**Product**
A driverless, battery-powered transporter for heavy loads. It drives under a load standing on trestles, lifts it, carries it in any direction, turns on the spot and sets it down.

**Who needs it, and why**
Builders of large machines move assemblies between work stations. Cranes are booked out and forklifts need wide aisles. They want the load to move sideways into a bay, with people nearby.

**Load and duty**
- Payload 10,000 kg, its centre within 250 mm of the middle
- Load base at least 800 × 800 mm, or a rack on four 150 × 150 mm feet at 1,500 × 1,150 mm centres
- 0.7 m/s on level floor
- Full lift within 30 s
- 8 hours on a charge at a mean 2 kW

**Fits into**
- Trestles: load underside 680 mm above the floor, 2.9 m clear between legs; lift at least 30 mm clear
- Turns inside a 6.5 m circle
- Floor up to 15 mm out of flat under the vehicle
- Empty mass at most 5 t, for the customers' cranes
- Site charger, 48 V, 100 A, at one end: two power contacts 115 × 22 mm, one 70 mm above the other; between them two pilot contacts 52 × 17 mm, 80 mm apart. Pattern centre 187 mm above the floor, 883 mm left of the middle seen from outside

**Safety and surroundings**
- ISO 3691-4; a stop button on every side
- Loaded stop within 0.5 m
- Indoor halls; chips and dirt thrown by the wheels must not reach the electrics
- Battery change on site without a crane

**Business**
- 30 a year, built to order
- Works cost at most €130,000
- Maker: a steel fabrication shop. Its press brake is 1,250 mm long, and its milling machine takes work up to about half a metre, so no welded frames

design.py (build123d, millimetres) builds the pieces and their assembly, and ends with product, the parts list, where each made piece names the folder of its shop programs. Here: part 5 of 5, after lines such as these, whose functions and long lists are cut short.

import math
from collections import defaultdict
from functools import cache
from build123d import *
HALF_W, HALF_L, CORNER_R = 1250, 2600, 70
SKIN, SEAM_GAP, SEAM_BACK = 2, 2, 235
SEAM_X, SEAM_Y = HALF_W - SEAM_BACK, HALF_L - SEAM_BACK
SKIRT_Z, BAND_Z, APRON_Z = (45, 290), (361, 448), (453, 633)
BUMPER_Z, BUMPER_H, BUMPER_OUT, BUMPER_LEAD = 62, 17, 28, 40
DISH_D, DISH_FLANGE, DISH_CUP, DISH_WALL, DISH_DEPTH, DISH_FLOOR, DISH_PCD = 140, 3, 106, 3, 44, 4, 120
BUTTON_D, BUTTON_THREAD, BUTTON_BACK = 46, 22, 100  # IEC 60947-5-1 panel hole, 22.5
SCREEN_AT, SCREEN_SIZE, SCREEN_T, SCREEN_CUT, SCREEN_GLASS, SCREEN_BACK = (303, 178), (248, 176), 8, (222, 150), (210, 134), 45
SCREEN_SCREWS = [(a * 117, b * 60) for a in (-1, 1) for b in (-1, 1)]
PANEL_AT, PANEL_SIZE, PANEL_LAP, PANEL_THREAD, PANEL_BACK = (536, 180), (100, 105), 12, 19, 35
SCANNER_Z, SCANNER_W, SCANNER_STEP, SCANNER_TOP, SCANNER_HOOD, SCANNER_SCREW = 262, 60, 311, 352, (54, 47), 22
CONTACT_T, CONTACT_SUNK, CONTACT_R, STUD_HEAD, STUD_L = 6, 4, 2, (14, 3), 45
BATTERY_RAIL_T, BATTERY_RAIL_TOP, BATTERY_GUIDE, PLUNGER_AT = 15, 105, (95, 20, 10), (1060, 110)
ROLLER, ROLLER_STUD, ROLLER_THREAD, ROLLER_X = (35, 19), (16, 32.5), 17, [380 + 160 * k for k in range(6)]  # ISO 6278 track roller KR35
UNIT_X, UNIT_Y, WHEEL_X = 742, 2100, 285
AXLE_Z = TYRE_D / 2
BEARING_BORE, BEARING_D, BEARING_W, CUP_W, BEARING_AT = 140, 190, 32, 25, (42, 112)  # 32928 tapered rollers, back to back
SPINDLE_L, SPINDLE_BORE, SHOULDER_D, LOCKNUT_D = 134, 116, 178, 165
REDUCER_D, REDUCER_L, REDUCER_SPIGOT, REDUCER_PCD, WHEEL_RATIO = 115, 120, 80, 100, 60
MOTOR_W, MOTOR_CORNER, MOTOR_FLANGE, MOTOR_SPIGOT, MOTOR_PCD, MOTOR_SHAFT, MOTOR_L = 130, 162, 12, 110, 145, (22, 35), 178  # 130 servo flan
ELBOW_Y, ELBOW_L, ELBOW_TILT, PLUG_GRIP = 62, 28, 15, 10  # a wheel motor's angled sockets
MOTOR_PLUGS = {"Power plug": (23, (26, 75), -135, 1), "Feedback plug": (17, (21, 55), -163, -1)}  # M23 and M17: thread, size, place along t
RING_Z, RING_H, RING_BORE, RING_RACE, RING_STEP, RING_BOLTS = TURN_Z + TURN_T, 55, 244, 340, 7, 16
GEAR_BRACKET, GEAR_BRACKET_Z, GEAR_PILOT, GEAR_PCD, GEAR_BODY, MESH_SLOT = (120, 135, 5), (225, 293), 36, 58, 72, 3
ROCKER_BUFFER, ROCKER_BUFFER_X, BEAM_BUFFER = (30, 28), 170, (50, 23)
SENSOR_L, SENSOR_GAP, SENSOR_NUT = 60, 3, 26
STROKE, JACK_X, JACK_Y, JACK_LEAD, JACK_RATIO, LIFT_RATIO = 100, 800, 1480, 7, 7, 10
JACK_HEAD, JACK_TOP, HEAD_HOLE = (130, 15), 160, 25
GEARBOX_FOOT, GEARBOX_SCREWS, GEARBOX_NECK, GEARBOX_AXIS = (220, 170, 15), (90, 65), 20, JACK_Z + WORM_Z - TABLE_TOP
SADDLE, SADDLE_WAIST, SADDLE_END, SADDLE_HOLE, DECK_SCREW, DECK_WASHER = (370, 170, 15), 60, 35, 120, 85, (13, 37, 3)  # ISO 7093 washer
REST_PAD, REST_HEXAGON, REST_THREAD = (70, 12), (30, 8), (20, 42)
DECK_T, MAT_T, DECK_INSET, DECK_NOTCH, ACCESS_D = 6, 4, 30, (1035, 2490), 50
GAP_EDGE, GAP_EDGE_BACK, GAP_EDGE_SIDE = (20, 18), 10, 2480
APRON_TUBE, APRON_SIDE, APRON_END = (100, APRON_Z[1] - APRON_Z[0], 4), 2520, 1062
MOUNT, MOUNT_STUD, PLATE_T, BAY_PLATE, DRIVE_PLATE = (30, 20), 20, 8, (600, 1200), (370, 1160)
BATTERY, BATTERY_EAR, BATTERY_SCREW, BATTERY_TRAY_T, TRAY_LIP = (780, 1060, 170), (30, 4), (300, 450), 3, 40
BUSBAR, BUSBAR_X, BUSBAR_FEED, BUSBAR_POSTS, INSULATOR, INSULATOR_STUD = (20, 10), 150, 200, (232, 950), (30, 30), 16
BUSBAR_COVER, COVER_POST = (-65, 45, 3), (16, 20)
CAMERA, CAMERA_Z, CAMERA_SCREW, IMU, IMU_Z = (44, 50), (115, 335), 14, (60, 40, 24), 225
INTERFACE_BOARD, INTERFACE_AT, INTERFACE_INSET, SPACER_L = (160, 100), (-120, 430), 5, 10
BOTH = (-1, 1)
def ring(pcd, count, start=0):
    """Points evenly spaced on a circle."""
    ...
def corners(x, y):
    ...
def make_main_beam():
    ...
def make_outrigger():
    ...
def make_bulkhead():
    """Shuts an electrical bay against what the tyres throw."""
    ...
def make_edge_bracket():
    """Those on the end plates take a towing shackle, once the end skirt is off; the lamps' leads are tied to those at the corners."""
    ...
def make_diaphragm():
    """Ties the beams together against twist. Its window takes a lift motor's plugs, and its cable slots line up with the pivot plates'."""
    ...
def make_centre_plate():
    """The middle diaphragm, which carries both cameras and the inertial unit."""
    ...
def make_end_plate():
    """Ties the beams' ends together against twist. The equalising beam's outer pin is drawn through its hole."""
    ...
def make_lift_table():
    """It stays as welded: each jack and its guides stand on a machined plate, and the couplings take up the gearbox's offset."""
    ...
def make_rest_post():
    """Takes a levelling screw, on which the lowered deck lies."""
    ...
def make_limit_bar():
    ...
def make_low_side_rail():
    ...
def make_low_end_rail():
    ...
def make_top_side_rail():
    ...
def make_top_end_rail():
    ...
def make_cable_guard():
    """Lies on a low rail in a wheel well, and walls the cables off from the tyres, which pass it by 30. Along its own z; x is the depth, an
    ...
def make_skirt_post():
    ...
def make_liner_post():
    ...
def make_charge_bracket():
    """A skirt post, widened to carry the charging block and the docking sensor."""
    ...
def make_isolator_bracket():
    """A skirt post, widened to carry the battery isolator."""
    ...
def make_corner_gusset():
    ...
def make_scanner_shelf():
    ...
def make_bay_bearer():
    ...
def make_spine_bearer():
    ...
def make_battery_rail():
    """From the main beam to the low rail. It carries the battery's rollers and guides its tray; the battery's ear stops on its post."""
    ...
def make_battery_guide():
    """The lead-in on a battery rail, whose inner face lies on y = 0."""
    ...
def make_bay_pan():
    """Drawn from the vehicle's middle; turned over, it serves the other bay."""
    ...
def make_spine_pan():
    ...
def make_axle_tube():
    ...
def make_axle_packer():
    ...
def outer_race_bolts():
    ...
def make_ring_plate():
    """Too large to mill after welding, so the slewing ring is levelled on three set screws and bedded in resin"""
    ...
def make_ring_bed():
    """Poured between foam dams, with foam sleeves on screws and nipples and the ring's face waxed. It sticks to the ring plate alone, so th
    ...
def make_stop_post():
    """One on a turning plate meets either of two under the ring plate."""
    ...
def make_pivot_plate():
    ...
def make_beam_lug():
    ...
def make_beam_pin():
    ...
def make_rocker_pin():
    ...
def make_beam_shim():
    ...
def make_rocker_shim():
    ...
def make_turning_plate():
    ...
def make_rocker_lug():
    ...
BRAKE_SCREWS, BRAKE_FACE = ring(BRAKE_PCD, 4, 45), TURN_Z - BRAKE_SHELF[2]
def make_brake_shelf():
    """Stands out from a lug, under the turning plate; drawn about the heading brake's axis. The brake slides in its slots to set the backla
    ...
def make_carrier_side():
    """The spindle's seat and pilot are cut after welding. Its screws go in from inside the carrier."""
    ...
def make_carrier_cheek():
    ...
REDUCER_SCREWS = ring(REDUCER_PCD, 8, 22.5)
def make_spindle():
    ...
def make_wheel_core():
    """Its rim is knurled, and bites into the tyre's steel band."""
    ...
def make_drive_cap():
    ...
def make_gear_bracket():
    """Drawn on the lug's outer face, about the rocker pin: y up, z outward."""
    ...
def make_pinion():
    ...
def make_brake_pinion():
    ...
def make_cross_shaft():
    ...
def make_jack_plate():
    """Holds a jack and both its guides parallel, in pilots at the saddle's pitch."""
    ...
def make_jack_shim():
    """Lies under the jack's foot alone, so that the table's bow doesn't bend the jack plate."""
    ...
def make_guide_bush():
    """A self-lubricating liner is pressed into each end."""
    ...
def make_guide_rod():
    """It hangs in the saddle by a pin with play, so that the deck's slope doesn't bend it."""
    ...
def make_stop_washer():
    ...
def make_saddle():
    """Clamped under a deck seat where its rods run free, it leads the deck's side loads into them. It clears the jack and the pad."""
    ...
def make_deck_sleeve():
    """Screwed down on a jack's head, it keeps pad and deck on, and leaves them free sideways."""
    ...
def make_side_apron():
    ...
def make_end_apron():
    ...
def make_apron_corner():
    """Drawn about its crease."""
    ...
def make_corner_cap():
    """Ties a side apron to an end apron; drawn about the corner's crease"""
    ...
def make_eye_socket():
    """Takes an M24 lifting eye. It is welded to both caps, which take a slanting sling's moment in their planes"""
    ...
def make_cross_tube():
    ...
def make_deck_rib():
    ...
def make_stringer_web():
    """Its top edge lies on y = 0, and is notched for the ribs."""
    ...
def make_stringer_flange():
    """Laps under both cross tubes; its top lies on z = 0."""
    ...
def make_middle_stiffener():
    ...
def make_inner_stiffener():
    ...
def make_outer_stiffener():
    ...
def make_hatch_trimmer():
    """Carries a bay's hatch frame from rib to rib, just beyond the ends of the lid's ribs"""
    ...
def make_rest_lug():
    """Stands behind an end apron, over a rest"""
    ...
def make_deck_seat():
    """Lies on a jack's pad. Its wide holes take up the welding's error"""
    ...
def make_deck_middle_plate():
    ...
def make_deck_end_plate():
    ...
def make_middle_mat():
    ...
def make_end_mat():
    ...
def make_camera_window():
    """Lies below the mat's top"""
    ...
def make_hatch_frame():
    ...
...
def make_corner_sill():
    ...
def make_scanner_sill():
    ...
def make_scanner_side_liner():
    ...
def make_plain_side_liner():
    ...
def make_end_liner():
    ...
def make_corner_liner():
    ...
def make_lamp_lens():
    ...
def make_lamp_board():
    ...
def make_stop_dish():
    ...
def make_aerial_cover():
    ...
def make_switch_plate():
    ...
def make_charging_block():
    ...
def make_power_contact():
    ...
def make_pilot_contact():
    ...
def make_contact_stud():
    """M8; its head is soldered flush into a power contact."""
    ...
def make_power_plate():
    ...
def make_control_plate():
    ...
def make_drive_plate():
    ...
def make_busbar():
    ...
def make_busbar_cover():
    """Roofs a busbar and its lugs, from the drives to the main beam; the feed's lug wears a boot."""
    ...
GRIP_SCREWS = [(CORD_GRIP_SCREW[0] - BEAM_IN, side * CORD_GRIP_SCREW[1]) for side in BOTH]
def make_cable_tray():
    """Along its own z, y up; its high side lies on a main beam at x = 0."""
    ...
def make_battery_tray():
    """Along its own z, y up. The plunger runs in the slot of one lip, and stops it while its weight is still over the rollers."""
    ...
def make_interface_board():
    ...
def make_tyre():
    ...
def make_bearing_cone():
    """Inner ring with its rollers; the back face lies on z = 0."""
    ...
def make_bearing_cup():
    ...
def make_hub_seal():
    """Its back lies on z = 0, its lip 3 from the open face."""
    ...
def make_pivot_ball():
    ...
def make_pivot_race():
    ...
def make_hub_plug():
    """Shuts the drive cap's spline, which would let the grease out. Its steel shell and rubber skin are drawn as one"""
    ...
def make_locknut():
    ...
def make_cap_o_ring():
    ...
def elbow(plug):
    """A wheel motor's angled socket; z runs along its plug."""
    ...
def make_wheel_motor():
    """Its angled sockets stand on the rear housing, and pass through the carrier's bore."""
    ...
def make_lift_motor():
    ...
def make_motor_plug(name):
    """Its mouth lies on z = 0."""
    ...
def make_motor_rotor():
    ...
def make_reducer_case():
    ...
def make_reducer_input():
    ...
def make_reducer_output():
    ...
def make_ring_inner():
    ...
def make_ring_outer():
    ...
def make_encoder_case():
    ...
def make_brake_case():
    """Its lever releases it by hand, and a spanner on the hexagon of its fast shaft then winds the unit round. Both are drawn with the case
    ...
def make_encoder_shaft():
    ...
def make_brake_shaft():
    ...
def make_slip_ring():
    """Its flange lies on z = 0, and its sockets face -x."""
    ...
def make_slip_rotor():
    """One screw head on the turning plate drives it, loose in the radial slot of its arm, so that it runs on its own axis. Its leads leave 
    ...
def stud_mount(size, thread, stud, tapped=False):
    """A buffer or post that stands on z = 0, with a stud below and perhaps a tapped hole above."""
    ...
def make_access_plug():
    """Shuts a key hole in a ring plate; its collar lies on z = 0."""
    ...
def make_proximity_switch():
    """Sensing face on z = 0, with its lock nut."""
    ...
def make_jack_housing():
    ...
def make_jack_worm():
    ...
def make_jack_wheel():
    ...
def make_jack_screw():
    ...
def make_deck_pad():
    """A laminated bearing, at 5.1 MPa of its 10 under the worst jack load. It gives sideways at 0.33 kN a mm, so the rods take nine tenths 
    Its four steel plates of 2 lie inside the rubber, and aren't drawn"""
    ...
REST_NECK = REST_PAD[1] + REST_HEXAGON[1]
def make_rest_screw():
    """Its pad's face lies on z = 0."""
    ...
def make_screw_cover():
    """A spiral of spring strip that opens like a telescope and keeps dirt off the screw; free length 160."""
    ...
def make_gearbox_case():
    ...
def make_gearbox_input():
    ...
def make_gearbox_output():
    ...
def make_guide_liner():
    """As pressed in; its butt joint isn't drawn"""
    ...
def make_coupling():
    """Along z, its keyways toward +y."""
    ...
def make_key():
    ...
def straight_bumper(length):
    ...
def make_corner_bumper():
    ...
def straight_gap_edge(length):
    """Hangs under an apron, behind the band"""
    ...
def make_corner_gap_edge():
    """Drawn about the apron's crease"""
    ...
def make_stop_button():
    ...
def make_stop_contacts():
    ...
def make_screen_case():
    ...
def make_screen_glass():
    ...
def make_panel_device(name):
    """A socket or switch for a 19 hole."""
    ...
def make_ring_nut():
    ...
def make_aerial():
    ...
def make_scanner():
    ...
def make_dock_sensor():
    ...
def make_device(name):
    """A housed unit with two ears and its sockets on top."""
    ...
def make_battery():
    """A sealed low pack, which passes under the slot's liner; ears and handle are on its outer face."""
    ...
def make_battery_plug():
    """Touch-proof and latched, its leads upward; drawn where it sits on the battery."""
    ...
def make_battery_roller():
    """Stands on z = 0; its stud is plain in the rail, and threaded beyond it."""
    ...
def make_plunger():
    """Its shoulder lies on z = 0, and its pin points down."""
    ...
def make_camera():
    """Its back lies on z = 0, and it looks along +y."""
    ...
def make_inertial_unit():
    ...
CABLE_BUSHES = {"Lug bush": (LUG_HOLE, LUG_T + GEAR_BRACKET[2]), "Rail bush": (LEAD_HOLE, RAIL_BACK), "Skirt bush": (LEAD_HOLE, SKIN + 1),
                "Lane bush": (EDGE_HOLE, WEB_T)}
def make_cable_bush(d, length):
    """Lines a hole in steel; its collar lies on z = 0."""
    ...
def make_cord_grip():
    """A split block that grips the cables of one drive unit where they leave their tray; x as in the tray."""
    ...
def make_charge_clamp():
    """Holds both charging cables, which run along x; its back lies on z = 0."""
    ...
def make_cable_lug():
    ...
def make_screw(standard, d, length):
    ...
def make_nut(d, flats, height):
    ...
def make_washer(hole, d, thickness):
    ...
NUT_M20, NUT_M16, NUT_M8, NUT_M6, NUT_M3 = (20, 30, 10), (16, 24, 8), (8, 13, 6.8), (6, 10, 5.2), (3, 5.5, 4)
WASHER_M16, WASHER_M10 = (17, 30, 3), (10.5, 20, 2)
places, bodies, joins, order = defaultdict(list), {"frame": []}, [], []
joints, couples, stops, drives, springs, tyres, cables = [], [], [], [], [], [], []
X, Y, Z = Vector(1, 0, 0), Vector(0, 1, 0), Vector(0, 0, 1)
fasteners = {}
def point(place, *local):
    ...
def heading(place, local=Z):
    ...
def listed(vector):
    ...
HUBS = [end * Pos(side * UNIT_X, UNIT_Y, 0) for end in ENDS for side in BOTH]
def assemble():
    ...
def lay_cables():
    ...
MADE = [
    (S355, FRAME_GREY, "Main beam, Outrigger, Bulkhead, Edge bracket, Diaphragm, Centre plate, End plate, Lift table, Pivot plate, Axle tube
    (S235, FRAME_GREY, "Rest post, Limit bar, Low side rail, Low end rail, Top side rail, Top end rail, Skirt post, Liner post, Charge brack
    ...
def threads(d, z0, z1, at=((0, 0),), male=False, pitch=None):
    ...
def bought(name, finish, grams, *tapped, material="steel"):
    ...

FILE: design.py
def parts_list():
    pieces = {name: {"folder": name.lower().replace(" ", "_"), "material": material, "finish": finish} for material, finish, names in MADE for name in names.split(", ")}
    for name in ("Side apron", "End apron"):
        pieces[name]["inside"] = "blackened steel"
    pieces["Spindle"]["threads"] = threads(BEARING_BORE, SPINDLE_L, BEARING_AT[1], male=True, pitch=2)
    pieces["Contact stud"]["threads"] = threads(8, -STUD_L, -20, male=True)
    motor = "servo motor 48 V 1.5 kW 3000 rpm, 130 flange, with 24 V spring brake and absolute safety encoder"
    reducer = "planetary reducer 60:1, 260 N m, splined output"
    gearbox = "bevel gearbox 10:1, 100 N m, two output shafts"
    jack = "worm gearbox lead screw jack 50 kN, 7:1, Tr40x7, stroke 100, with safety nut, its screw keyed against turning"
    slewing = "four-point slewing ring bearing 244 x 456 x 55, sealed, 112 teeth module 4"
    bearing = "tapered roller bearing 32928, 140 x 190 x 32"
    encoder, brake = "multiturn absolute safety encoder 24 V, CANopen Safety, 14 shaft", "geared spring brake 24 V 35 W, 200 N m, 32 shaft, with hand release and winding hexagon"
    pivot = "maintenance-free spherical plain bearing GE40-UK-2RS, 40 x 62 x 28, PTFE-lined and sealed"
    slip_ring = "sealed slip ring, 8 ways of 40 A (100 A peak) and 24 signal ways"
    battery = "LiFePO4 battery 48 V 400 Ah, IP65, 400 A (800 A for 10 s), with 500 A fuse, protection, thermistors, management, key input and 500 A plug"
    gap_edge = f"self-adhesive safety edge {GAP_EDGE[0]} x {GAP_EDGE[1]} with plug-in ends"
    screen, edge = "touchscreen 10 inch 24 V 12 W", f"self-adhesive safety edge {BUMPER_H} x {BUMPER_OUT} with plug-in ends"
    stop = "emergency stop button 46, red, for a 22 hole, with its contact block 2 NC 24 V 3 A"
    motor_screws = lambda z: threads(8, z, z + MOTOR_FLANGE - 1, ring(MOTOR_PCD, 4, 45))
    gear_screws, camera_screws = threads(5, 0, -10, ring(GEAR_PCD, 4, 45)), threads(4, 0, 10, [(side * CAMERA_SCREW, 0) for side in BOTH])
    stud = lambda d, length: threads(d, 0, -length, male=True)
    sockets = []
    for name, (thread, _, _, _) in MOTOR_PLUGS.items():
        ends = [listed(point(elbow(name).location, 0, 0, z)) for z in (ELBOW_L, ELBOW_L - PLUG_GRIP)]
        sockets.append([{"male": True, "d": thread, "pitch": 1, "from": ends[0], "to": ends[1]}])
        pieces[name] = bought(f"round servo {name.lower()} M{thread}, keyed, with coupling nut", "chrome", 6 * thread, threads(thread, 0, PLUG_GRIP, pitch=1), material="brass")
    for kind, name, tapped in (("Wheel", f"{motor}, angled sockets", sockets), ("Lift", f"{motor}, straight sockets", [])):
        pieces[f"{kind} motor"], pieces[f"{kind} motor rotor"] = bought(name, "black paint", 6000, *tapped), bought(name, "steel", 2500)
    pieces |= {
        "Tyre": bought("press-on tyre 300 x 130 x 235 of cast NDI polyurethane, 95 Shore A, 3300 kg at 4 km/h", "#1d1d1d plastic", 4400, material="polyurethane"),
        "Bearing cone": bought(bearing, "steel", 1600), "Bearing cup": bought(bearing, "steel", 900),
        "Hub seal": bought("shaft seal 160 x 200 x 12", "black rubber", 210, material="rubber NBR"), "Hub plug": bought("sealing end cap 42 x 7", "black rubber", 12, material="rubber NBR"),
        "Locknut": bought("self-locking bearing nut M140x2", "blackened steel", 950, threads(BEARING_BORE, 0, SPINDLE_L - BEARING_AT[1], pitch=2)),
        "Cap O-ring": {"bought": "ORING 190x2", "material": "rubber NBR"},
        "Reducer": bought(reducer, "aluminium", 4500, motor_screws(-MOTOR_FLANGE), threads(8, REDUCER_L, REDUCER_L - 20, REDUCER_SCREWS)),
        "Reducer input": bought(reducer, "steel", 400), "Reducer output": bought(reducer, "steel", 3100),
        "Slewing ring inner": bought(slewing, "steel", 15500), "Slewing ring outer": bought(slewing, "steel", 21500, threads(12, RING_H, RING_H - 30, outer_race_bolts())),
        "Ring bed": bought("epoxy chocking resin, poured", "#b5651d plastic", 370, material="resin"),
        "Slip ring": bought(slip_ring, "aluminium", 2600, material="aluminium"), "Slip ring rotor": bought(slip_ring, "aluminium", 1400, material="aluminium"),
        "Pivot race": bought(pivot, "blackened steel", 170), "Pivot ball": bought(pivot, "chrome", 140),
        "Guide liner": bought("wrapped plain bush 40 x 44 x 30, ISO 3547, PTFE-lined", "bronze", 58),
        "Encoder": bought(encoder, "aluminium", 450, gear_screws), "Encoder shaft": bought(encoder, "steel", 150),
        "Heading brake": bought(brake, "black paint", 7500, threads(10, 0, -20, BRAKE_SCREWS)), "Heading brake shaft": bought(brake, "steel", 900),
        "Rocker buffer": bought("polyurethane buffer 30 x 28, M8 stud", "black plastic", 35, stud(8, MOUNT_STUD), material="polyurethane"),
        "Beam buffer": bought("polyurethane buffer 50 x 23, M8 stud", "black plastic", 70, stud(8, MOUNT_STUD), material="polyurethane"),
        "Proximity switch": bought("inductive safety proximity switch M12, 24 V, range 4 mm", "chrome", 30, threads(12, 0, SENSOR_NUT, male=True, pitch=1)),
        "Jack": bought(jack, "#2d5a8c paint", 11000, material="cast iron"), "Jack worm": bought(jack, "steel", 700), "Jack wheel": bought(jack, "bronze", 1400, material="phosphor bronze"), "Screw cover": bought(jack, "blackened steel", 200),
        "Jack screw": bought(jack, "steel", 4000, threads(12, JACK_TOP, JACK_TOP - HEAD_HOLE)),
        "Deck pad": bought("steel-laminated rubber bearing 100 x 28, hole 26, three layers of 5, 75 kN", "black rubber", 630, material="rubber NR"),
        "Deck washer": bought("large washer ISO 7093 M12, 13 x 37 x 3", "zinc steel", 22),
        "Rest screw": bought("levelling screw M20 x 42 with swivel pad 70, 60 kN", "zinc steel", 510, threads(REST_THREAD[0], -REST_NECK, -REST_NECK - REST_THREAD[1], male=True)),
        "Access plug": bought("rubber blanking plug for a 25 hole", "black rubber", 4, material="rubber NBR"),
        "Charge clamp": bought("twin cable clamp 2 x 12, DIN 3015-3", "black plastic", 40, material="PA6"),
        "Lift gearbox": bought(gearbox, "#2d5a8c paint", 11000, motor_screws(-GEARBOX_NECK)), "Lift gearbox input": bought(gearbox, "steel", 400), "Lift gearbox output": bought(gearbox, "steel", 2000),
        "Coupling": bought("jaw coupling 55 x 78, keyed bores 20, 60 N m", "aluminium", 400, material="aluminium"), "Shaft key": bought("parallel key DIN 6885 A 6x6x22", "steel", 6),
        "Side bumper": bought(f"{edge}, 2363 long", "black rubber", 850, material="rubber EPDM"), "End bumper": bought(f"{edge}, 2028 long", "black rubber", 730, material="rubber EPDM"),
        "Corner bumper": bought(f"{edge}, corner R70", "black rubber", 170, material="rubber EPDM"),
        "Side gap edge": bought(f"{gap_edge}, 4960 long", "black rubber", 1400, material="rubber EPDM"), "End gap edge": bought(f"{gap_edge}, 2124 long", "black rubber", 600, material="rubber EPDM"),
        "Corner gap edge": bought(f"{gap_edge}, mitred corner", "black rubber", 65, material="rubber EPDM"),
        "Grip cup": bought("recessed grip tray 120 x 70 x 25", "black plastic", 50, material="ABS"),
        "Stop button": bought(stop, "#f0302c plastic", 50, threads(BUTTON_THREAD, -DISH_DEPTH, -62, male=True, pitch=1.5), material="PC"),
        "Stop contacts": bought(stop, "black plastic", 45, threads(BUTTON_THREAD, -48, -64, pitch=1.5), material="PA6"),
        "Touchscreen": bought(screen, "black plastic", 1300, threads(4, 0, SCREEN_T - 1, SCREEN_SCREWS), material="aluminium"), "Touchscreen glass": bought(screen, "#1890f5 plastic", 140, material="glass"),
        "Panel nut": bought("panel nut M19x1", "steel", 5, threads(PANEL_THREAD, 0, 4, pitch=1)),
        "Aerial": bought("self-adhesive patch antenna 2.4 and 5 GHz", "black plastic", 20, material="FR4"),
        "Scanner": bought("safety laser scanner 270 degrees, 24 V 4 W", "black plastic", 300, threads(4, 0, 10, [(0, side * SCANNER_SCREW) for side in BOTH]), material="aluminium"),
        "Docking sensor": bought("infrared docking sensor 24 V 1 W", "black plastic", 40, material="PC"),
        "Battery": bought(battery, "#27496d paint", 220000, threads(6, 0, 10, corners(*BATTERY_SCREW))), "Battery plug": bought(battery, "#9a9a9a plastic", 900, material="PC"),
        "Battery roller": bought("sealed stud track roller KR35-PP, M16x1.5", "steel", 165, threads(ROLLER_STUD[0], ROLLER_THREAD - ROLLER_STUD[1], -ROLLER_STUD[1], male=True, pitch=1.5)),
        "Battery plunger": bought("index plunger M12x1.5, pin 6", "black plastic", 40, threads(12, 0, -BATTERY_RAIL_T, male=True, pitch=1.5)),
        "Camera": bought("Ethernet camera with lens and ring light, PoE 4 W", "black paint", 180, camera_screws, material="aluminium"),
        "Inertial unit": bought("inertial measuring unit 5 V 0.5 W", "orange paint", 80, camera_screws, material="aluminium"),
        "Cable lug": bought("crimp lug 35 mm2 M8", "copper", 22, material="copper"),
        "Cord grip": bought("split cord grip, 8 ways, 5 to 13", "black plastic", 55, threads(4, 0, 12, GRIP_SCREWS), material="PA6"),
        "Rubber mount": bought("rubber mount 30 x 20, M8 male and female", "black rubber", 45, stud(8, MOUNT_STUD), threads(8, MOUNT[1], MOUNT[1] - 10)),
        "Insulator": bought("busbar insulator 30 x 30, M6 male and female", "red plastic", 40, stud(6, INSULATOR_STUD), threads(6, INSULATOR[1], INSULATOR[1] - 10), material="bakelite"),
        "Cover post": bought("insulating spacer 16 x 20, M6 male and female", "red plastic", 12, stud(6, INSULATOR_STUD), threads(6, COVER_POST[1], COVER_POST[1] - 10), material="PA6"),
        "Board spacer": bought("spacer M3 x 10, male and female", "brass", 2, stud(3, 5), threads(3, SPACER_L, SPACER_L - 7.5), material="brass"),
        "Nut M8": {"bought": "ISO4032 M8"}, "Nut M6": {"bought": "ISO4032 M6"}, "Lock nut M3": {"bought": "ISO10511 M3"},
        "Thin nut M20": {"bought": "ISO4035 M20"}, "Thin nut M16": {"bought": "ISO4035 M16x1.5"}, "Washer M16": {"bought": "ISO7089 M16"}, "Washer M10": {"bought": "ISO7089 M10"},
    }
    for name, (d, length) in CABLE_BUSHES.items():
        pieces[name] = bought(f"nylon cable grommet bush {d} x {length}", "black plastic", math.ceil(d * (length + 3) / 280), material="PA6")
    for name, kind, finish in (("USB socket", "double USB socket", "#d8d8d8 plastic"), ("Start button", "push button 24 V 1 A", "white plastic"), ("Key switch", "two-pole key switch 24 V 1 A", "black plastic"),
                               ("Network socket", "RJ45 socket", "black plastic"), ("Pendant socket", "round 12-pin socket, two pins 16 A,", "chrome")):
        pieces[name] = bought(f"{kind} for a 19 hole", finish, 30, threads(PANEL_THREAD, 0, -PANEL_BACK, male=True, pitch=1), material="PA6" if "plastic" in finish else "brass")
    for name, kind, finish, grams in (
            ("Servo drive", "servo drive 48 V 40 A, 100 A peak, CANopen Safety, with 50 A fuse, two-channel safe torque off, and separate 24 V supplies for logic and brake", "black paint", 1100),
            ("Axle module", "CANopen Safety input and output module 24 V, 2 A outputs on a supply of their own", "yellow plastic", 400),
            ("Main fuse", "slow fuse 400 A 80 V in its covered holder", "black plastic", 400), ("Charge fuse", "fuse 125 A 80 V in its covered holder", "black plastic", 120),
            ("Converter fuse", "fuse 25 A 80 V in its covered holder", "black plastic", 50), ("Isolator", "lockable two-pole battery isolator switch 500 A 60 V, sealed, with covered terminals", "red plastic", 1200),
            ("Chopper fuse", "slow fuse 80 A 80 V in its covered holder", "black plastic", 120), ("Precharge fuse", "fuse 10 A 80 V in its covered holder", "black plastic", 50),
            ("Supply changeover", "diode changeover module 24 V 40 A, with a 16 A fuse in its second input", "aluminium", 400),
            ("Contactor", "sealed contactor 500 A 60 V, 24 V coil with suppressor and mirror contact", "#d9d9d9 plastic", 900), ("Precharge unit", "precharge resistor 10 ohm 100 W with 24 V relay", "gold", 250),
            ("Brake chopper", "brake chopper 60 V with resistor 0.25 ohm, 10 kJ a stop, with thermal cut-out and a contact that opens on heat or a shorted switch", "aluminium", 3000),
            ("Battery monitor", "battery monitor with 1000 A shunt", "blue plastic", 450), ("Minus block", "covered power distribution block 600 A", "#9a9a9a plastic", 600),
            ("Plus block", "covered power distribution block 600 A with two slow 200 A fuses", "red plastic", 750),
            ("Converter", "DC/DC converter 48 V to 24 V 750 W", "aluminium", 1700), ("Fuse block", "fuse block 24 V 40 A, two groups of 4 and 7 ways", "#9a9a9a plastic", 380),
            ("Stop relay", "safety relay PL e, 24 V 16 A, two groups of force-guided contacts", "yellow plastic", 550),
            ("Navigation computer", "fanless industrial computer 24 V 45 W", "aluminium", 2500), ("Motion controller", "motion controller 24 V 10 W, three CAN ports", "#30343a paint", 600),
            ("Safety controller", "safety controller PL e, 24 V 8 W, two CANopen Safety ports", "yellow plastic", 700), ("Network switch", "Ethernet switch with PoE, 24 V 30 W", "#2d5a8c paint", 550),
            ("Radio", "wireless client, PoE 6 W", "#30343a paint", 350), ("Sounder", "sounder 24 V 3 W", "black plastic", 200)):
        pieces[name] = bought(kind, finish, grams, material="PA6" if "plastic" in finish else "aluminium")
    return pieces | {name: {"bought": f"{standard} {size}", **({} if standard in ("ISO4762", "ISO4026") else {"finish": "zinc steel"})} for name, (standard, _, _, size) in fasteners.items()}


def steering(headings):
    move = {}
    for n, (hub, angle) in enumerate(zip(HUBS, headings), 1):
        wheel = round(angle * heading(hub, X).X * WHEEL_X / AXLE_Z, 1)
        move |= {f"steer {n}": round(angle, 1), f"wheel {n}a": wheel, f"wheel {n}b": -wheel}
    return move


def copies(name, piece=None):
    piece = piece or make_screw(*fasteners[name][:3])
    return [place * piece for place in places[name]]


if __name__ == "__main__":
    assemble()
    lay_cables()
    assembly = Compound(children=[
        *copies("Main beam", make_main_beam()),  # Main beam
        *copies("Centre plate", make_centre_plate()),  # Centre plate
        *copies("Diaphragm", make_diaphragm()),  # Diaphragm
        *copies("Pivot plate", make_pivot_plate()),  # Pivot plate
        *copies("Spine bearer", make_spine_bearer()),  # Spine bearer
        *copies("Outrigger", make_outrigger()),  # Outrigger
        *copies("Bulkhead", make_bulkhead()),  # Bulkhead
        *copies("Bay bearer", make_bay_bearer()),  # Bay bearer
        *copies("Battery rail", make_battery_rail()),  # Battery rail
        *copies("Battery guide", make_battery_guide()),  # Battery guide
        *copies("Lift table", make_lift_table()),  # Lift table
        *copies("Rest post", make_rest_post()),  # Rest post
        *copies("Limit bar", make_limit_bar()),  # Limit bar
        *copies("End plate", make_end_plate()),  # End plate
        *copies("Edge bracket", make_edge_bracket()),  # Edge bracket
        *copies("Low end rail", make_low_end_rail()),  # Low end rail
        *copies("Top end rail", make_top_end_rail()),  # Top end rail
        *copies("Low side rail", make_low_side_rail()),  # Low side rail
        *copies("Top side rail", make_top_side_rail()),  # Top side rail
        *copies("Cable guard", make_cable_guard()),  # Cable guard
        *copies("Corner gusset", make_corner_gusset()),  # Corner gusset
        *copies("Scanner shelf", make_scanner_shelf()),  # Scanner shelf
        *copies("Liner post", make_liner_post()),  # Liner post
        *copies("Charge bracket", make_charge_bracket()),  # Charge bracket
        *copies("Isolator bracket", make_isolator_bracket()),  # Isolator bracket
        *copies("Skirt post", make_skirt_post()),  # Skirt post
        *copies("Axle packer", make_axle_packer()),  # Axle packer
        *copies("Axle tube", make_axle_tube()),  # Axle tube
        *copies("Ring plate", make_ring_plate()),  # Ring plate
        *copies("Stop post", make_stop_post()),  # Stop post
        *copies("Lane bush", make_cable_bush(*CABLE_BUSHES["Lane bush"])),  # Lane bush
        *copies("Rail bush", make_cable_bush(*CABLE_BUSHES["Rail bush"])),  # Rail bush
        *copies("Rest screw", make_rest_screw()),  # Rest screw
        *copies("Thin nut M20", make_nut(*NUT_M20)),  # Thin nut M20
        *copies("Charge clamp", make_charge_clamp()),  # Charge clamp
        *copies("Beam lug", make_beam_lug()),  # Beam lug
        *copies("Pivot race", make_pivot_race()),  # Pivot race
        *copies("Pivot ball", make_pivot_ball()),  # Pivot ball
        *copies("Beam buffer", stud_mount(BEAM_BUFFER, 8, MOUNT_STUD)),  # Beam buffer
        *copies("Beam shim", make_beam_shim()),  # Beam shim
        *copies("Beam pin", make_beam_pin()),  # Beam pin
        *copies("Carrier side", make_carrier_side()),  # Carrier side
        *copies("Carrier cheek", make_carrier_cheek()),  # Carrier cheek
        *copies("Spindle", make_spindle()),  # Spindle
        *copies("Reducer", make_reducer_case()),  # Reducer
        *copies("Reducer input", make_reducer_input()),  # Reducer input
        *copies("Reducer output", make_reducer_output()),  # Reducer output
        *copies("Wheel motor", make_wheel_motor()),  # Wheel motor
        *copies("Wheel motor rotor", make_motor_rotor()),  # Wheel motor rotor
        *copies("Wheel core", make_wheel_core()),  # Wheel core
        *copies("Tyre", make_tyre()),  # Tyre
        *copies("Bearing cone", make_bearing_cone()),  # Bearing cone
        *copies("Bearing cup", make_bearing_cup()),  # Bearing cup
        *copies("Hub seal", make_hub_seal()),  # Hub seal
        *copies("Locknut", make_locknut()),  # Locknut
        *copies("Cap O-ring", make_cap_o_ring()),  # Cap O-ring
        *copies("Drive cap", make_drive_cap()),  # Drive cap
        *copies("Hub plug", make_hub_plug()),  # Hub plug
        *copies("Power plug", make_motor_plug("Power plug")),  # Power plug
        *copies("Feedback plug", make_motor_plug("Feedback plug")),  # Feedback plug
        *copies("Turning plate", make_turning_plate()),  # Turning plate
        *copies("Rocker lug", make_rocker_lug()),  # Rocker lug
        *copies("Brake shelf", make_brake_shelf()),  # Brake shelf
        *copies("Rocker buffer", stud_mount(ROCKER_BUFFER, 8, MOUNT_STUD)),  # Rocker buffer
        *copies("Slewing ring inner", make_ring_inner()),  # Slewing ring inner
        *copies("Slewing ring outer", make_ring_outer()),  # Slewing ring outer
        *copies("Rocker shim", make_rocker_shim()),  # Rocker shim
        *copies("Rocker pin", make_rocker_pin()),  # Rocker pin
        *copies("Gear bracket", make_gear_bracket()),  # Gear bracket
        *copies("Lug bush", make_cable_bush(*CABLE_BUSHES["Lug bush"])),  # Lug bush
        *copies("Encoder", make_encoder_case()),  # Encoder
        *copies("Encoder shaft", make_encoder_shaft()),  # Encoder shaft
        *copies("Pinion", make_pinion()),  # Pinion
        *copies("Heading brake", make_brake_case()),  # Heading brake
        *copies("Heading brake shaft", make_brake_shaft()),  # Heading brake shaft
        *copies("Washer M10", make_washer(*WASHER_M10)),  # Washer M10
        *copies("Brake pinion", make_brake_pinion()),  # Brake pinion
        *copies("Ring bed", make_ring_bed()),  # Ring bed
        *copies("Access plug", make_access_plug()),  # Access plug
        *copies("Slip ring", make_slip_ring()),  # Slip ring
        *copies("Slip ring rotor", make_slip_rotor()),  # Slip ring rotor
        *copies("Proximity switch", make_proximity_switch()),  # Proximity switch
        *copies("Lift gearbox", make_gearbox_case()),  # Lift gearbox
        *copies("Lift gearbox input", make_gearbox_input()),  # Lift gearbox input
        *copies("Lift gearbox output", make_gearbox_output()),  # Lift gearbox output
        *copies("Lift motor", make_lift_motor()),  # Lift motor
        *copies("Lift motor rotor", make_motor_rotor()),  # Lift motor rotor
        *copies("Coupling", make_coupling()),  # Coupling
        *copies("Cross shaft", make_cross_shaft()),  # Cross shaft
        *copies("Shaft key", make_key()),  # Shaft key
        *copies("Jack", make_jack_housing()),  # Jack
        *copies("Jack worm", make_jack_worm()),  # Jack worm
        *copies("Jack wheel", make_jack_wheel()),  # Jack wheel
        *copies("Jack screw", make_jack_screw()),  # Jack screw
        *copies("Screw cover", make_screw_cover()),  # Screw cover
        *copies("Jack shim", make_jack_shim()),  # Jack shim
        *copies("Jack plate", make_jack_plate()),  # Jack plate
        *copies("Guide bush", make_guide_bush()),  # Guide bush
        *copies("Guide liner", make_guide_liner()),  # Guide liner
        *copies("Saddle", make_saddle()),  # Saddle
        *copies("Guide rod", make_guide_rod()),  # Guide rod
        *copies("Deck pad", make_deck_pad()),  # Deck pad
        *copies("Stop washer", make_stop_washer()),  # Stop washer
        *copies("Inertial unit", make_inertial_unit()),  # Inertial unit
        *copies("Camera", make_camera()),  # Camera
        *copies("Spine pan", make_spine_pan()),  # Spine pan
        *copies("Drive plate", make_drive_plate()),  # Drive plate
        *copies("Servo drive", make_device("Servo drive")),  # Servo drive
        *copies("Axle module", make_device("Axle module")),  # Axle module
        *copies("Insulator", stud_mount(INSULATOR, 6, INSULATOR_STUD, tapped=True)),  # Insulator
        *copies("Nut M6", make_nut(*NUT_M6)),  # Nut M6
        *copies("Busbar", make_busbar()),  # Busbar
        *copies("Cover post", stud_mount(COVER_POST, 6, INSULATOR_STUD, tapped=True)),  # Cover post
        *copies("Busbar cover", make_busbar_cover()),  # Busbar cover
        *copies("Rubber mount", stud_mount(MOUNT, 8, MOUNT_STUD, tapped=True)),  # Rubber mount
        *copies("Cable tray", make_cable_tray()),  # Cable tray
        *copies("Cord grip", make_cord_grip()),  # Cord grip
        *copies("Bay pan", make_bay_pan()),  # Bay pan
        *copies("Power plate", make_power_plate()),  # Power plate
        *copies("Main fuse", make_device("Main fuse")),  # Main fuse
        *copies("Isolator", make_device("Isolator")),  # Isolator
        *copies("Contactor", make_device("Contactor")),  # Contactor
        *copies("Precharge unit", make_device("Precharge unit")),  # Precharge unit
        *copies("Brake chopper", make_device("Brake chopper")),  # Brake chopper
        *copies("Battery monitor", make_device("Battery monitor")),  # Battery monitor
        *copies("Plus block", make_device("Plus block")),  # Plus block
        *copies("Minus block", make_device("Minus block")),  # Minus block
        *copies("Converter", make_device("Converter")),  # Converter
        *copies("Charge fuse", make_device("Charge fuse")),  # Charge fuse
        *copies("Converter fuse", make_device("Converter fuse")),  # Converter fuse
        *copies("Chopper fuse", make_device("Chopper fuse")),  # Chopper fuse
        *copies("Precharge fuse", make_device("Precharge fuse")),  # Precharge fuse
        *copies("Control plate", make_control_plate()),  # Control plate
        *copies("Fuse block", make_device("Fuse block")),  # Fuse block
        *copies("Navigation computer", make_device("Navigation computer")),  # Navigation computer
        *copies("Network switch", make_device("Network switch")),  # Network switch
        *copies("Motion controller", make_device("Motion controller")),  # Motion controller
        *copies("Safety controller", make_device("Safety controller")),  # Safety controller
        *copies("Stop relay", make_device("Stop relay")),  # Stop relay
        *copies("Radio", make_device("Radio")),  # Radio
        *copies("Sounder", make_device("Sounder")),  # Sounder
        *copies("Supply changeover", make_device("Supply changeover")),  # Supply changeover
        *copies("Board spacer", stud_mount((5.5, SPACER_L), 3, 5, tapped=True)),  # Board spacer
        *copies("Interface board", make_interface_board()),  # Interface board
        *copies("Battery roller", make_battery_roller()),  # Battery roller
        *copies("Washer M16", make_washer(*WASHER_M16)),  # Washer M16
        *copies("Thin nut M16", make_nut(*NUT_M16)),  # Thin nut M16
        *copies("Battery tray", make_battery_tray()),  # Battery tray
        *copies("Battery", make_battery()),  # Battery
        *copies("Battery plug", make_battery_plug()),  # Battery plug
        *copies("Battery plunger", make_plunger()),  # Battery plunger
        *copies("Charging block", make_charging_block()),  # Charging block
        *copies("Power contact", make_power_contact()),  # Power contact
        *copies("Contact stud", make_contact_stud()),  # Contact stud
        *copies("Pilot contact", make_pilot_contact()),  # Pilot contact
        *copies("Lock nut M3", make_nut(*NUT_M3)),  # Lock nut M3
        *copies("Nut M8", make_nut(*NUT_M8)),  # Nut M8
        *copies("Cable lug", make_cable_lug()),  # Cable lug
        *copies("Docking sensor", make_dock_sensor()),  # Docking sensor
        *copies("End liner", make_end_liner()),  # End liner
        *copies("Lamp lens", make_lamp_lens()),  # Lamp lens
        *copies("Lamp board", make_lamp_board()),  # Lamp board
        *copies("Plain side liner", make_plain_side_liner()),  # Plain side liner
        *copies("Scanner side liner", make_scanner_side_liner()),  # Scanner side liner
        *copies("Corner liner", make_corner_liner()),  # Corner liner
        *copies("Scanner", make_scanner()),  # Scanner
        *copies("End band", make_end_band()),  # End band
        *copies("End sill", make_end_sill()),  # End sill
        *copies("End soffit", make_end_soffit()),  # End soffit
        *copies("Front skirt", make_front_skirt()),  # Front skirt
        *copies("Stop dish", make_stop_dish()),  # Stop dish
        *copies("Stop button", make_stop_button()),  # Stop button
        *copies("Stop contacts", make_stop_contacts()),  # Stop contacts
        *copies("Side band", make_side_band()),  # Side band
        *copies("Side sill", make_side_sill()),  # Side sill
        *copies("Side soffit", make_side_soffit()),  # Side soffit
        *copies("Side skirt", make_side_skirt()),  # Side skirt
        *copies("Isolator skirt", make_isolator_skirt()),  # Isolator skirt
        *copies("Skirt bush", make_cable_bush(*CABLE_BUSHES["Skirt bush"])),  # Skirt bush
        *copies("Aerial cover", make_aerial_cover()),  # Aerial cover
        *copies("Aerial", make_aerial()),  # Aerial
        *copies("Rear skirt", make_rear_skirt()),  # Rear skirt
        *copies("Screen skirt", make_screen_skirt()),  # Screen skirt
        *copies("Switch plate", make_switch_plate()),  # Switch plate
        *copies("Touchscreen", make_screen_case()),  # Touchscreen
        *copies("Touchscreen glass", make_screen_glass()),  # Touchscreen glass
        *copies("USB socket", make_panel_device("USB socket")),  # USB socket
        *copies("Panel nut", make_ring_nut()),  # Panel nut
        *copies("Start button", make_panel_device("Start button")),  # Start button
        *copies("Key switch", make_panel_device("Key switch")),  # Key switch
        *copies("Network socket", make_panel_device("Network socket")),  # Network socket
        *copies("Pendant socket", make_panel_device("Pendant socket")),  # Pendant socket
        *copies("Band corner", make_band_corner()),  # Band corner
        *copies("Corner sill", make_corner_sill()),  # Corner sill
        *copies("Skirt corner", make_skirt_corner()),  # Skirt corner
        *copies("Corner bumper", make_corner_bumper()),  # Corner bumper
        *copies("Scanner sill", make_scanner_sill()),  # Scanner sill

        *copies("End bumper", straight_bumper(2 * SEAM_X - SEAM_GAP)),  # End bumper
        *copies("Side bumper", straight_bumper(SEAM_Y - SEAM_GAP)),  # Side bumper
        *copies("Side apron", make_side_apron()),  # Side apron
        *copies("Cross tube", make_cross_tube()),  # Cross tube
        *copies("Deck rib", make_deck_rib()),  # Deck rib
        *copies("Stringer web", make_stringer_web()),  # Stringer web
        *copies("Stringer flange", make_stringer_flange()),  # Stringer flange
        *copies("Middle stiffener", make_middle_stiffener()),  # Middle stiffener
        *copies("Inner stiffener", make_inner_stiffener()),  # Inner stiffener
        *copies("Outer stiffener", make_outer_stiffener()),  # Outer stiffener
        *copies("Hatch trimmer", make_hatch_trimmer()),  # Hatch trimmer
        *copies("Deck seat", make_deck_seat()),  # Deck seat
        *copies("Corner cap", make_corner_cap()),  # Corner cap
        *copies("Eye socket", make_eye_socket()),  # Eye socket
        *copies("End apron", make_end_apron()),  # End apron
        *copies("Apron corner", make_apron_corner()),  # Apron corner
        *copies("Rest lug", make_rest_lug()),  # Rest lug
        *copies("Deck middle plate", make_deck_middle_plate()),  # Deck middle plate
        *copies("Deck end plate", make_deck_end_plate()),  # Deck end plate
        *copies("Hatch frame", make_hatch_frame()),  # Hatch frame
        *copies("Half frame", make_half_frame()),  # Half frame
        *copies("End gap edge", straight_gap_edge(2 * APRON_END)),  # End gap edge
        *copies("Side gap edge", straight_gap_edge(2 * GAP_EDGE_SIDE)),  # Side gap edge
        *copies("Corner gap edge", make_corner_gap_edge()),  # Corner gap edge
        *copies("Camera window", make_camera_window()),  # Camera window
        *copies("Middle mat", make_middle_mat()),  # Middle mat
        *copies("End mat", make_end_mat()),  # End mat
        *copies("Deck washer", make_washer(*DECK_WASHER)),  # Deck washer
        *copies("Deck sleeve", make_deck_sleeve()),  # Deck sleeve
        *copies("Hatch lid", make_hatch_lid()),  # Hatch lid
        *copies("Lid rib", make_lid_rib()),  # Lid rib
        *copies("Lid rim", make_lid_rim()),  # Lid rim
        *copies("Hatch gasket", make_hatch_gasket()),  # Hatch gasket
        *copies("Grip cup", make_grip_cup()),  # Grip cup
        *copies("Hatch mat", make_hatch_mat()),  # Hatch mat
        *copies("Cap screw M8x20"),  # Cap screw M8x20
        *copies("Cap screw M6x40"),  # Cap screw M6x40
        *copies("Cap screw M10x40"),  # Cap screw M10x40
        *copies("Cap screw M10x35"),  # Cap screw M10x35
        *copies("Cap screw M16x60"),  # Cap screw M16x60
        *copies("Cap screw M12x70"),  # Cap screw M12x70
        *copies("Cap screw M12x55"),  # Cap screw M12x55
        *copies("Cap screw M10x30"),  # Cap screw M10x30
        *copies("Set screw M8x25"),  # Set screw M8x25
        *copies("Cap screw M12x50"),  # Cap screw M12x50
        *copies("Cap screw M8x16"),  # Cap screw M8x16
        *copies("Cap screw M5x12"),  # Cap screw M5x12
        *copies("Set screw M5x10"),  # Set screw M5x10
        *copies("Cap screw M8x30"),  # Cap screw M8x30
        *copies("Cap screw M12x40"),  # Cap screw M12x40
        *copies("Cap screw M12x30"),  # Cap screw M12x30
        *copies("Cap screw M4x16"),  # Cap screw M4x16
        *copies("Cap screw M5x8"),  # Cap screw M5x8
        *copies("Cap screw M6x10"),  # Cap screw M6x10
        *copies("Cap screw M4x12"),  # Cap screw M4x12
        *copies("Button screw M6x10"),  # Button screw M6x10
        *copies("Button screw M3x6"),  # Button screw M3x6
        *copies("Countersunk screw M3x12"),  # Countersunk screw M3x12
        *copies("Countersunk screw M3x35"),  # Countersunk screw M3x35
        *copies("Cap screw M6x25"),  # Cap screw M6x25
        *copies("Cap screw M4x8"),  # Cap screw M4x8
        *copies("Button screw M3x8"),  # Button screw M3x8
        *copies("Button screw M5x8"),  # Button screw M5x8
        *copies("Countersunk screw M3x10"),  # Countersunk screw M3x10
        *copies("Tapping screw 2.2x6.5"),  # Tapping screw 2.2x6.5
        *copies("Countersunk screw M6x16"),  # Countersunk screw M6x16
    ])

    STRAIGHT, CRAB = [0] * 4, [90] * 4
    SPIN = [math.degrees(math.atan(hub.position.Y / hub.position.X)) for hub in HUBS]
    product = {
        "name": "Heavy-load omnidirectional AGV, 10 t",
        "yearly": 30,
        "pieces": parts_list(),
        "bodies": bodies,
        "joins": joins,
        "joints": joints,
        "stops": stops,
        "couples": couples,
        "drives": drives,
        "springs": springs,
        "rolls": {"along": [0, 1, 0], "wheels": tyres},
        # The load stands on 800 x 800 or more, its centre within 250 of the middle; the most loaded tyre then bears 2750 kg.
        # Feet of 150 x 150 or more may stand anywhere between the inner cross tubes, on the lids too; further out the load stands on bearers that reach across the deck.
        "tools": [{"on": "Deck middle plate-1", "at": [0, 0, APRON_Z[1] + DECK_T + MAT_T], "payload_kg": 10000}],
        "carries": [{"on": ["Deck middle plate-1", "Deck end plate-1", "Deck end plate-2"], "newtons": 98100}],
        # 48 V, 400 A (the wheels take 290 A rated, 580 A peak): battery > its plug > isolator > main fuse > contactors K1 and K2 > plus block (2 x 200 A) > busbars >
        #   ten servo drives (40 A, 100 A peak), and back by the minus block and the monitor's shunt; 120 mm2 to the blocks, 70 mm2 to each pair of busbars, 10 mm2 to each drive.
        #   The precharge unit bridges K2, with a 10 A fuse at each end; it charges the drives' capacitors alone, as their logic has its own supply.
        #   The brake chopper, on the drives' side of K2 behind its 80 A fuse, takes the 4.5 kJ of a loaded stop when the battery is full or cut off. Its fault contact drops K1 and K2.
        # 48 V, 100 A, 35 mm2: plus contact > contactor K3 > the isolator's second pole > charge fuse > main fuse, and back by the minus block > contactor K4 > minus contact.
        #   The safety controller closes K3 and K4, only at a standstill with the pilot closed, the key on and no stop pressed. Pilot contacts (11 mA at most) and docking sensor: interface board.
        # One pole of the key switch wakes the battery's management, and the other goes to the safety controller, so with the key off neither battery nor charger feeds anything.
        #   The isolator cuts off both; its handle stands through the far skirt and takes a padlock.
        # 24 V, 30 A (570 W at most): main fuse > converter fuse > converter > changeover > fuse block. Its main group feeds computer, screen, switch and interface board; its towing group
        #   both controllers, the stop relay, both axle modules and, by one chain an end, the logic and encoders of the ten drives. All these stay on through a stop.
        # Each wheel and lift motor: its own drive, by an orange cable (3 x 6 mm2 and the brake's pair) and a green one (encoder). A slip ring passes a unit's six cables.
        # Steering encoders, heading brakes and all proximity switches: the axle module of that end, by grey cables.
        # Stop buttons (yellow cables), bumper edges, scanners, start button and the pendant's enabling button: safety controller. By a safety bus to each axle it reads wheel speeds,
        #   headings and lift height, and picks the scanners' fields by them. It drops K1, K2 and the stop relay, whose yellow cables carry both torque-off channels and
        #   the only supply of all fourteen spring brakes: one chain an end for wheels and heading brakes, and one for each lift drive. 14.5 t stops within 0.3 m.
        # Gap edges: safety controller. Pressed, they stop the deck's way down and the travel, and leave the deck free to rise.
        # Towing: 24 V, 11 A from outside at the pendant socket > changeover > the fuse block's towing group, with the battery flat, tripped or isolated. While the enabling button is held
        #   the drives release the wheel brakes; K1 and K2 stay open, and the heading brakes stay on and keep the units in line. A unit that stands crosswise is first wound to the line of pull
        #   by its heading brake's lever and hexagon. If the controls themselves are dead, each wheel runs free once its drive cap is off, and the vehicle is towed on a rigid bar.
        # Lamps and sounder: interface board. Cameras and radio: network switch, PoE. Inertial unit: computer. Nothing has a fan; the bays breathe through the gap under the deck.
        "cables": cables,
        "order": order,
        "show": [{"light": True, "seconds": 0.2}, {"move": {"roll": -1500}, "seconds": 1.2}, {"move": {"lift": STROKE}, "seconds": 1}, {"move": {"roll": 0}, "seconds": 1.2},
                 *({"move": steering(headings), "seconds": 0.7} for headings in (CRAB, SPIN, STRAIGHT)), {"move": {"lift": 0}, "seconds": 0.8}],
        "spec": {"size": [2 * (HALF_W + BUMPER_OUT), None, APRON_Z[1] + DECK_T + MAT_T], "grams": 4000000, "volts": 48, "watts": 2000, "run_hours": 8},
    }
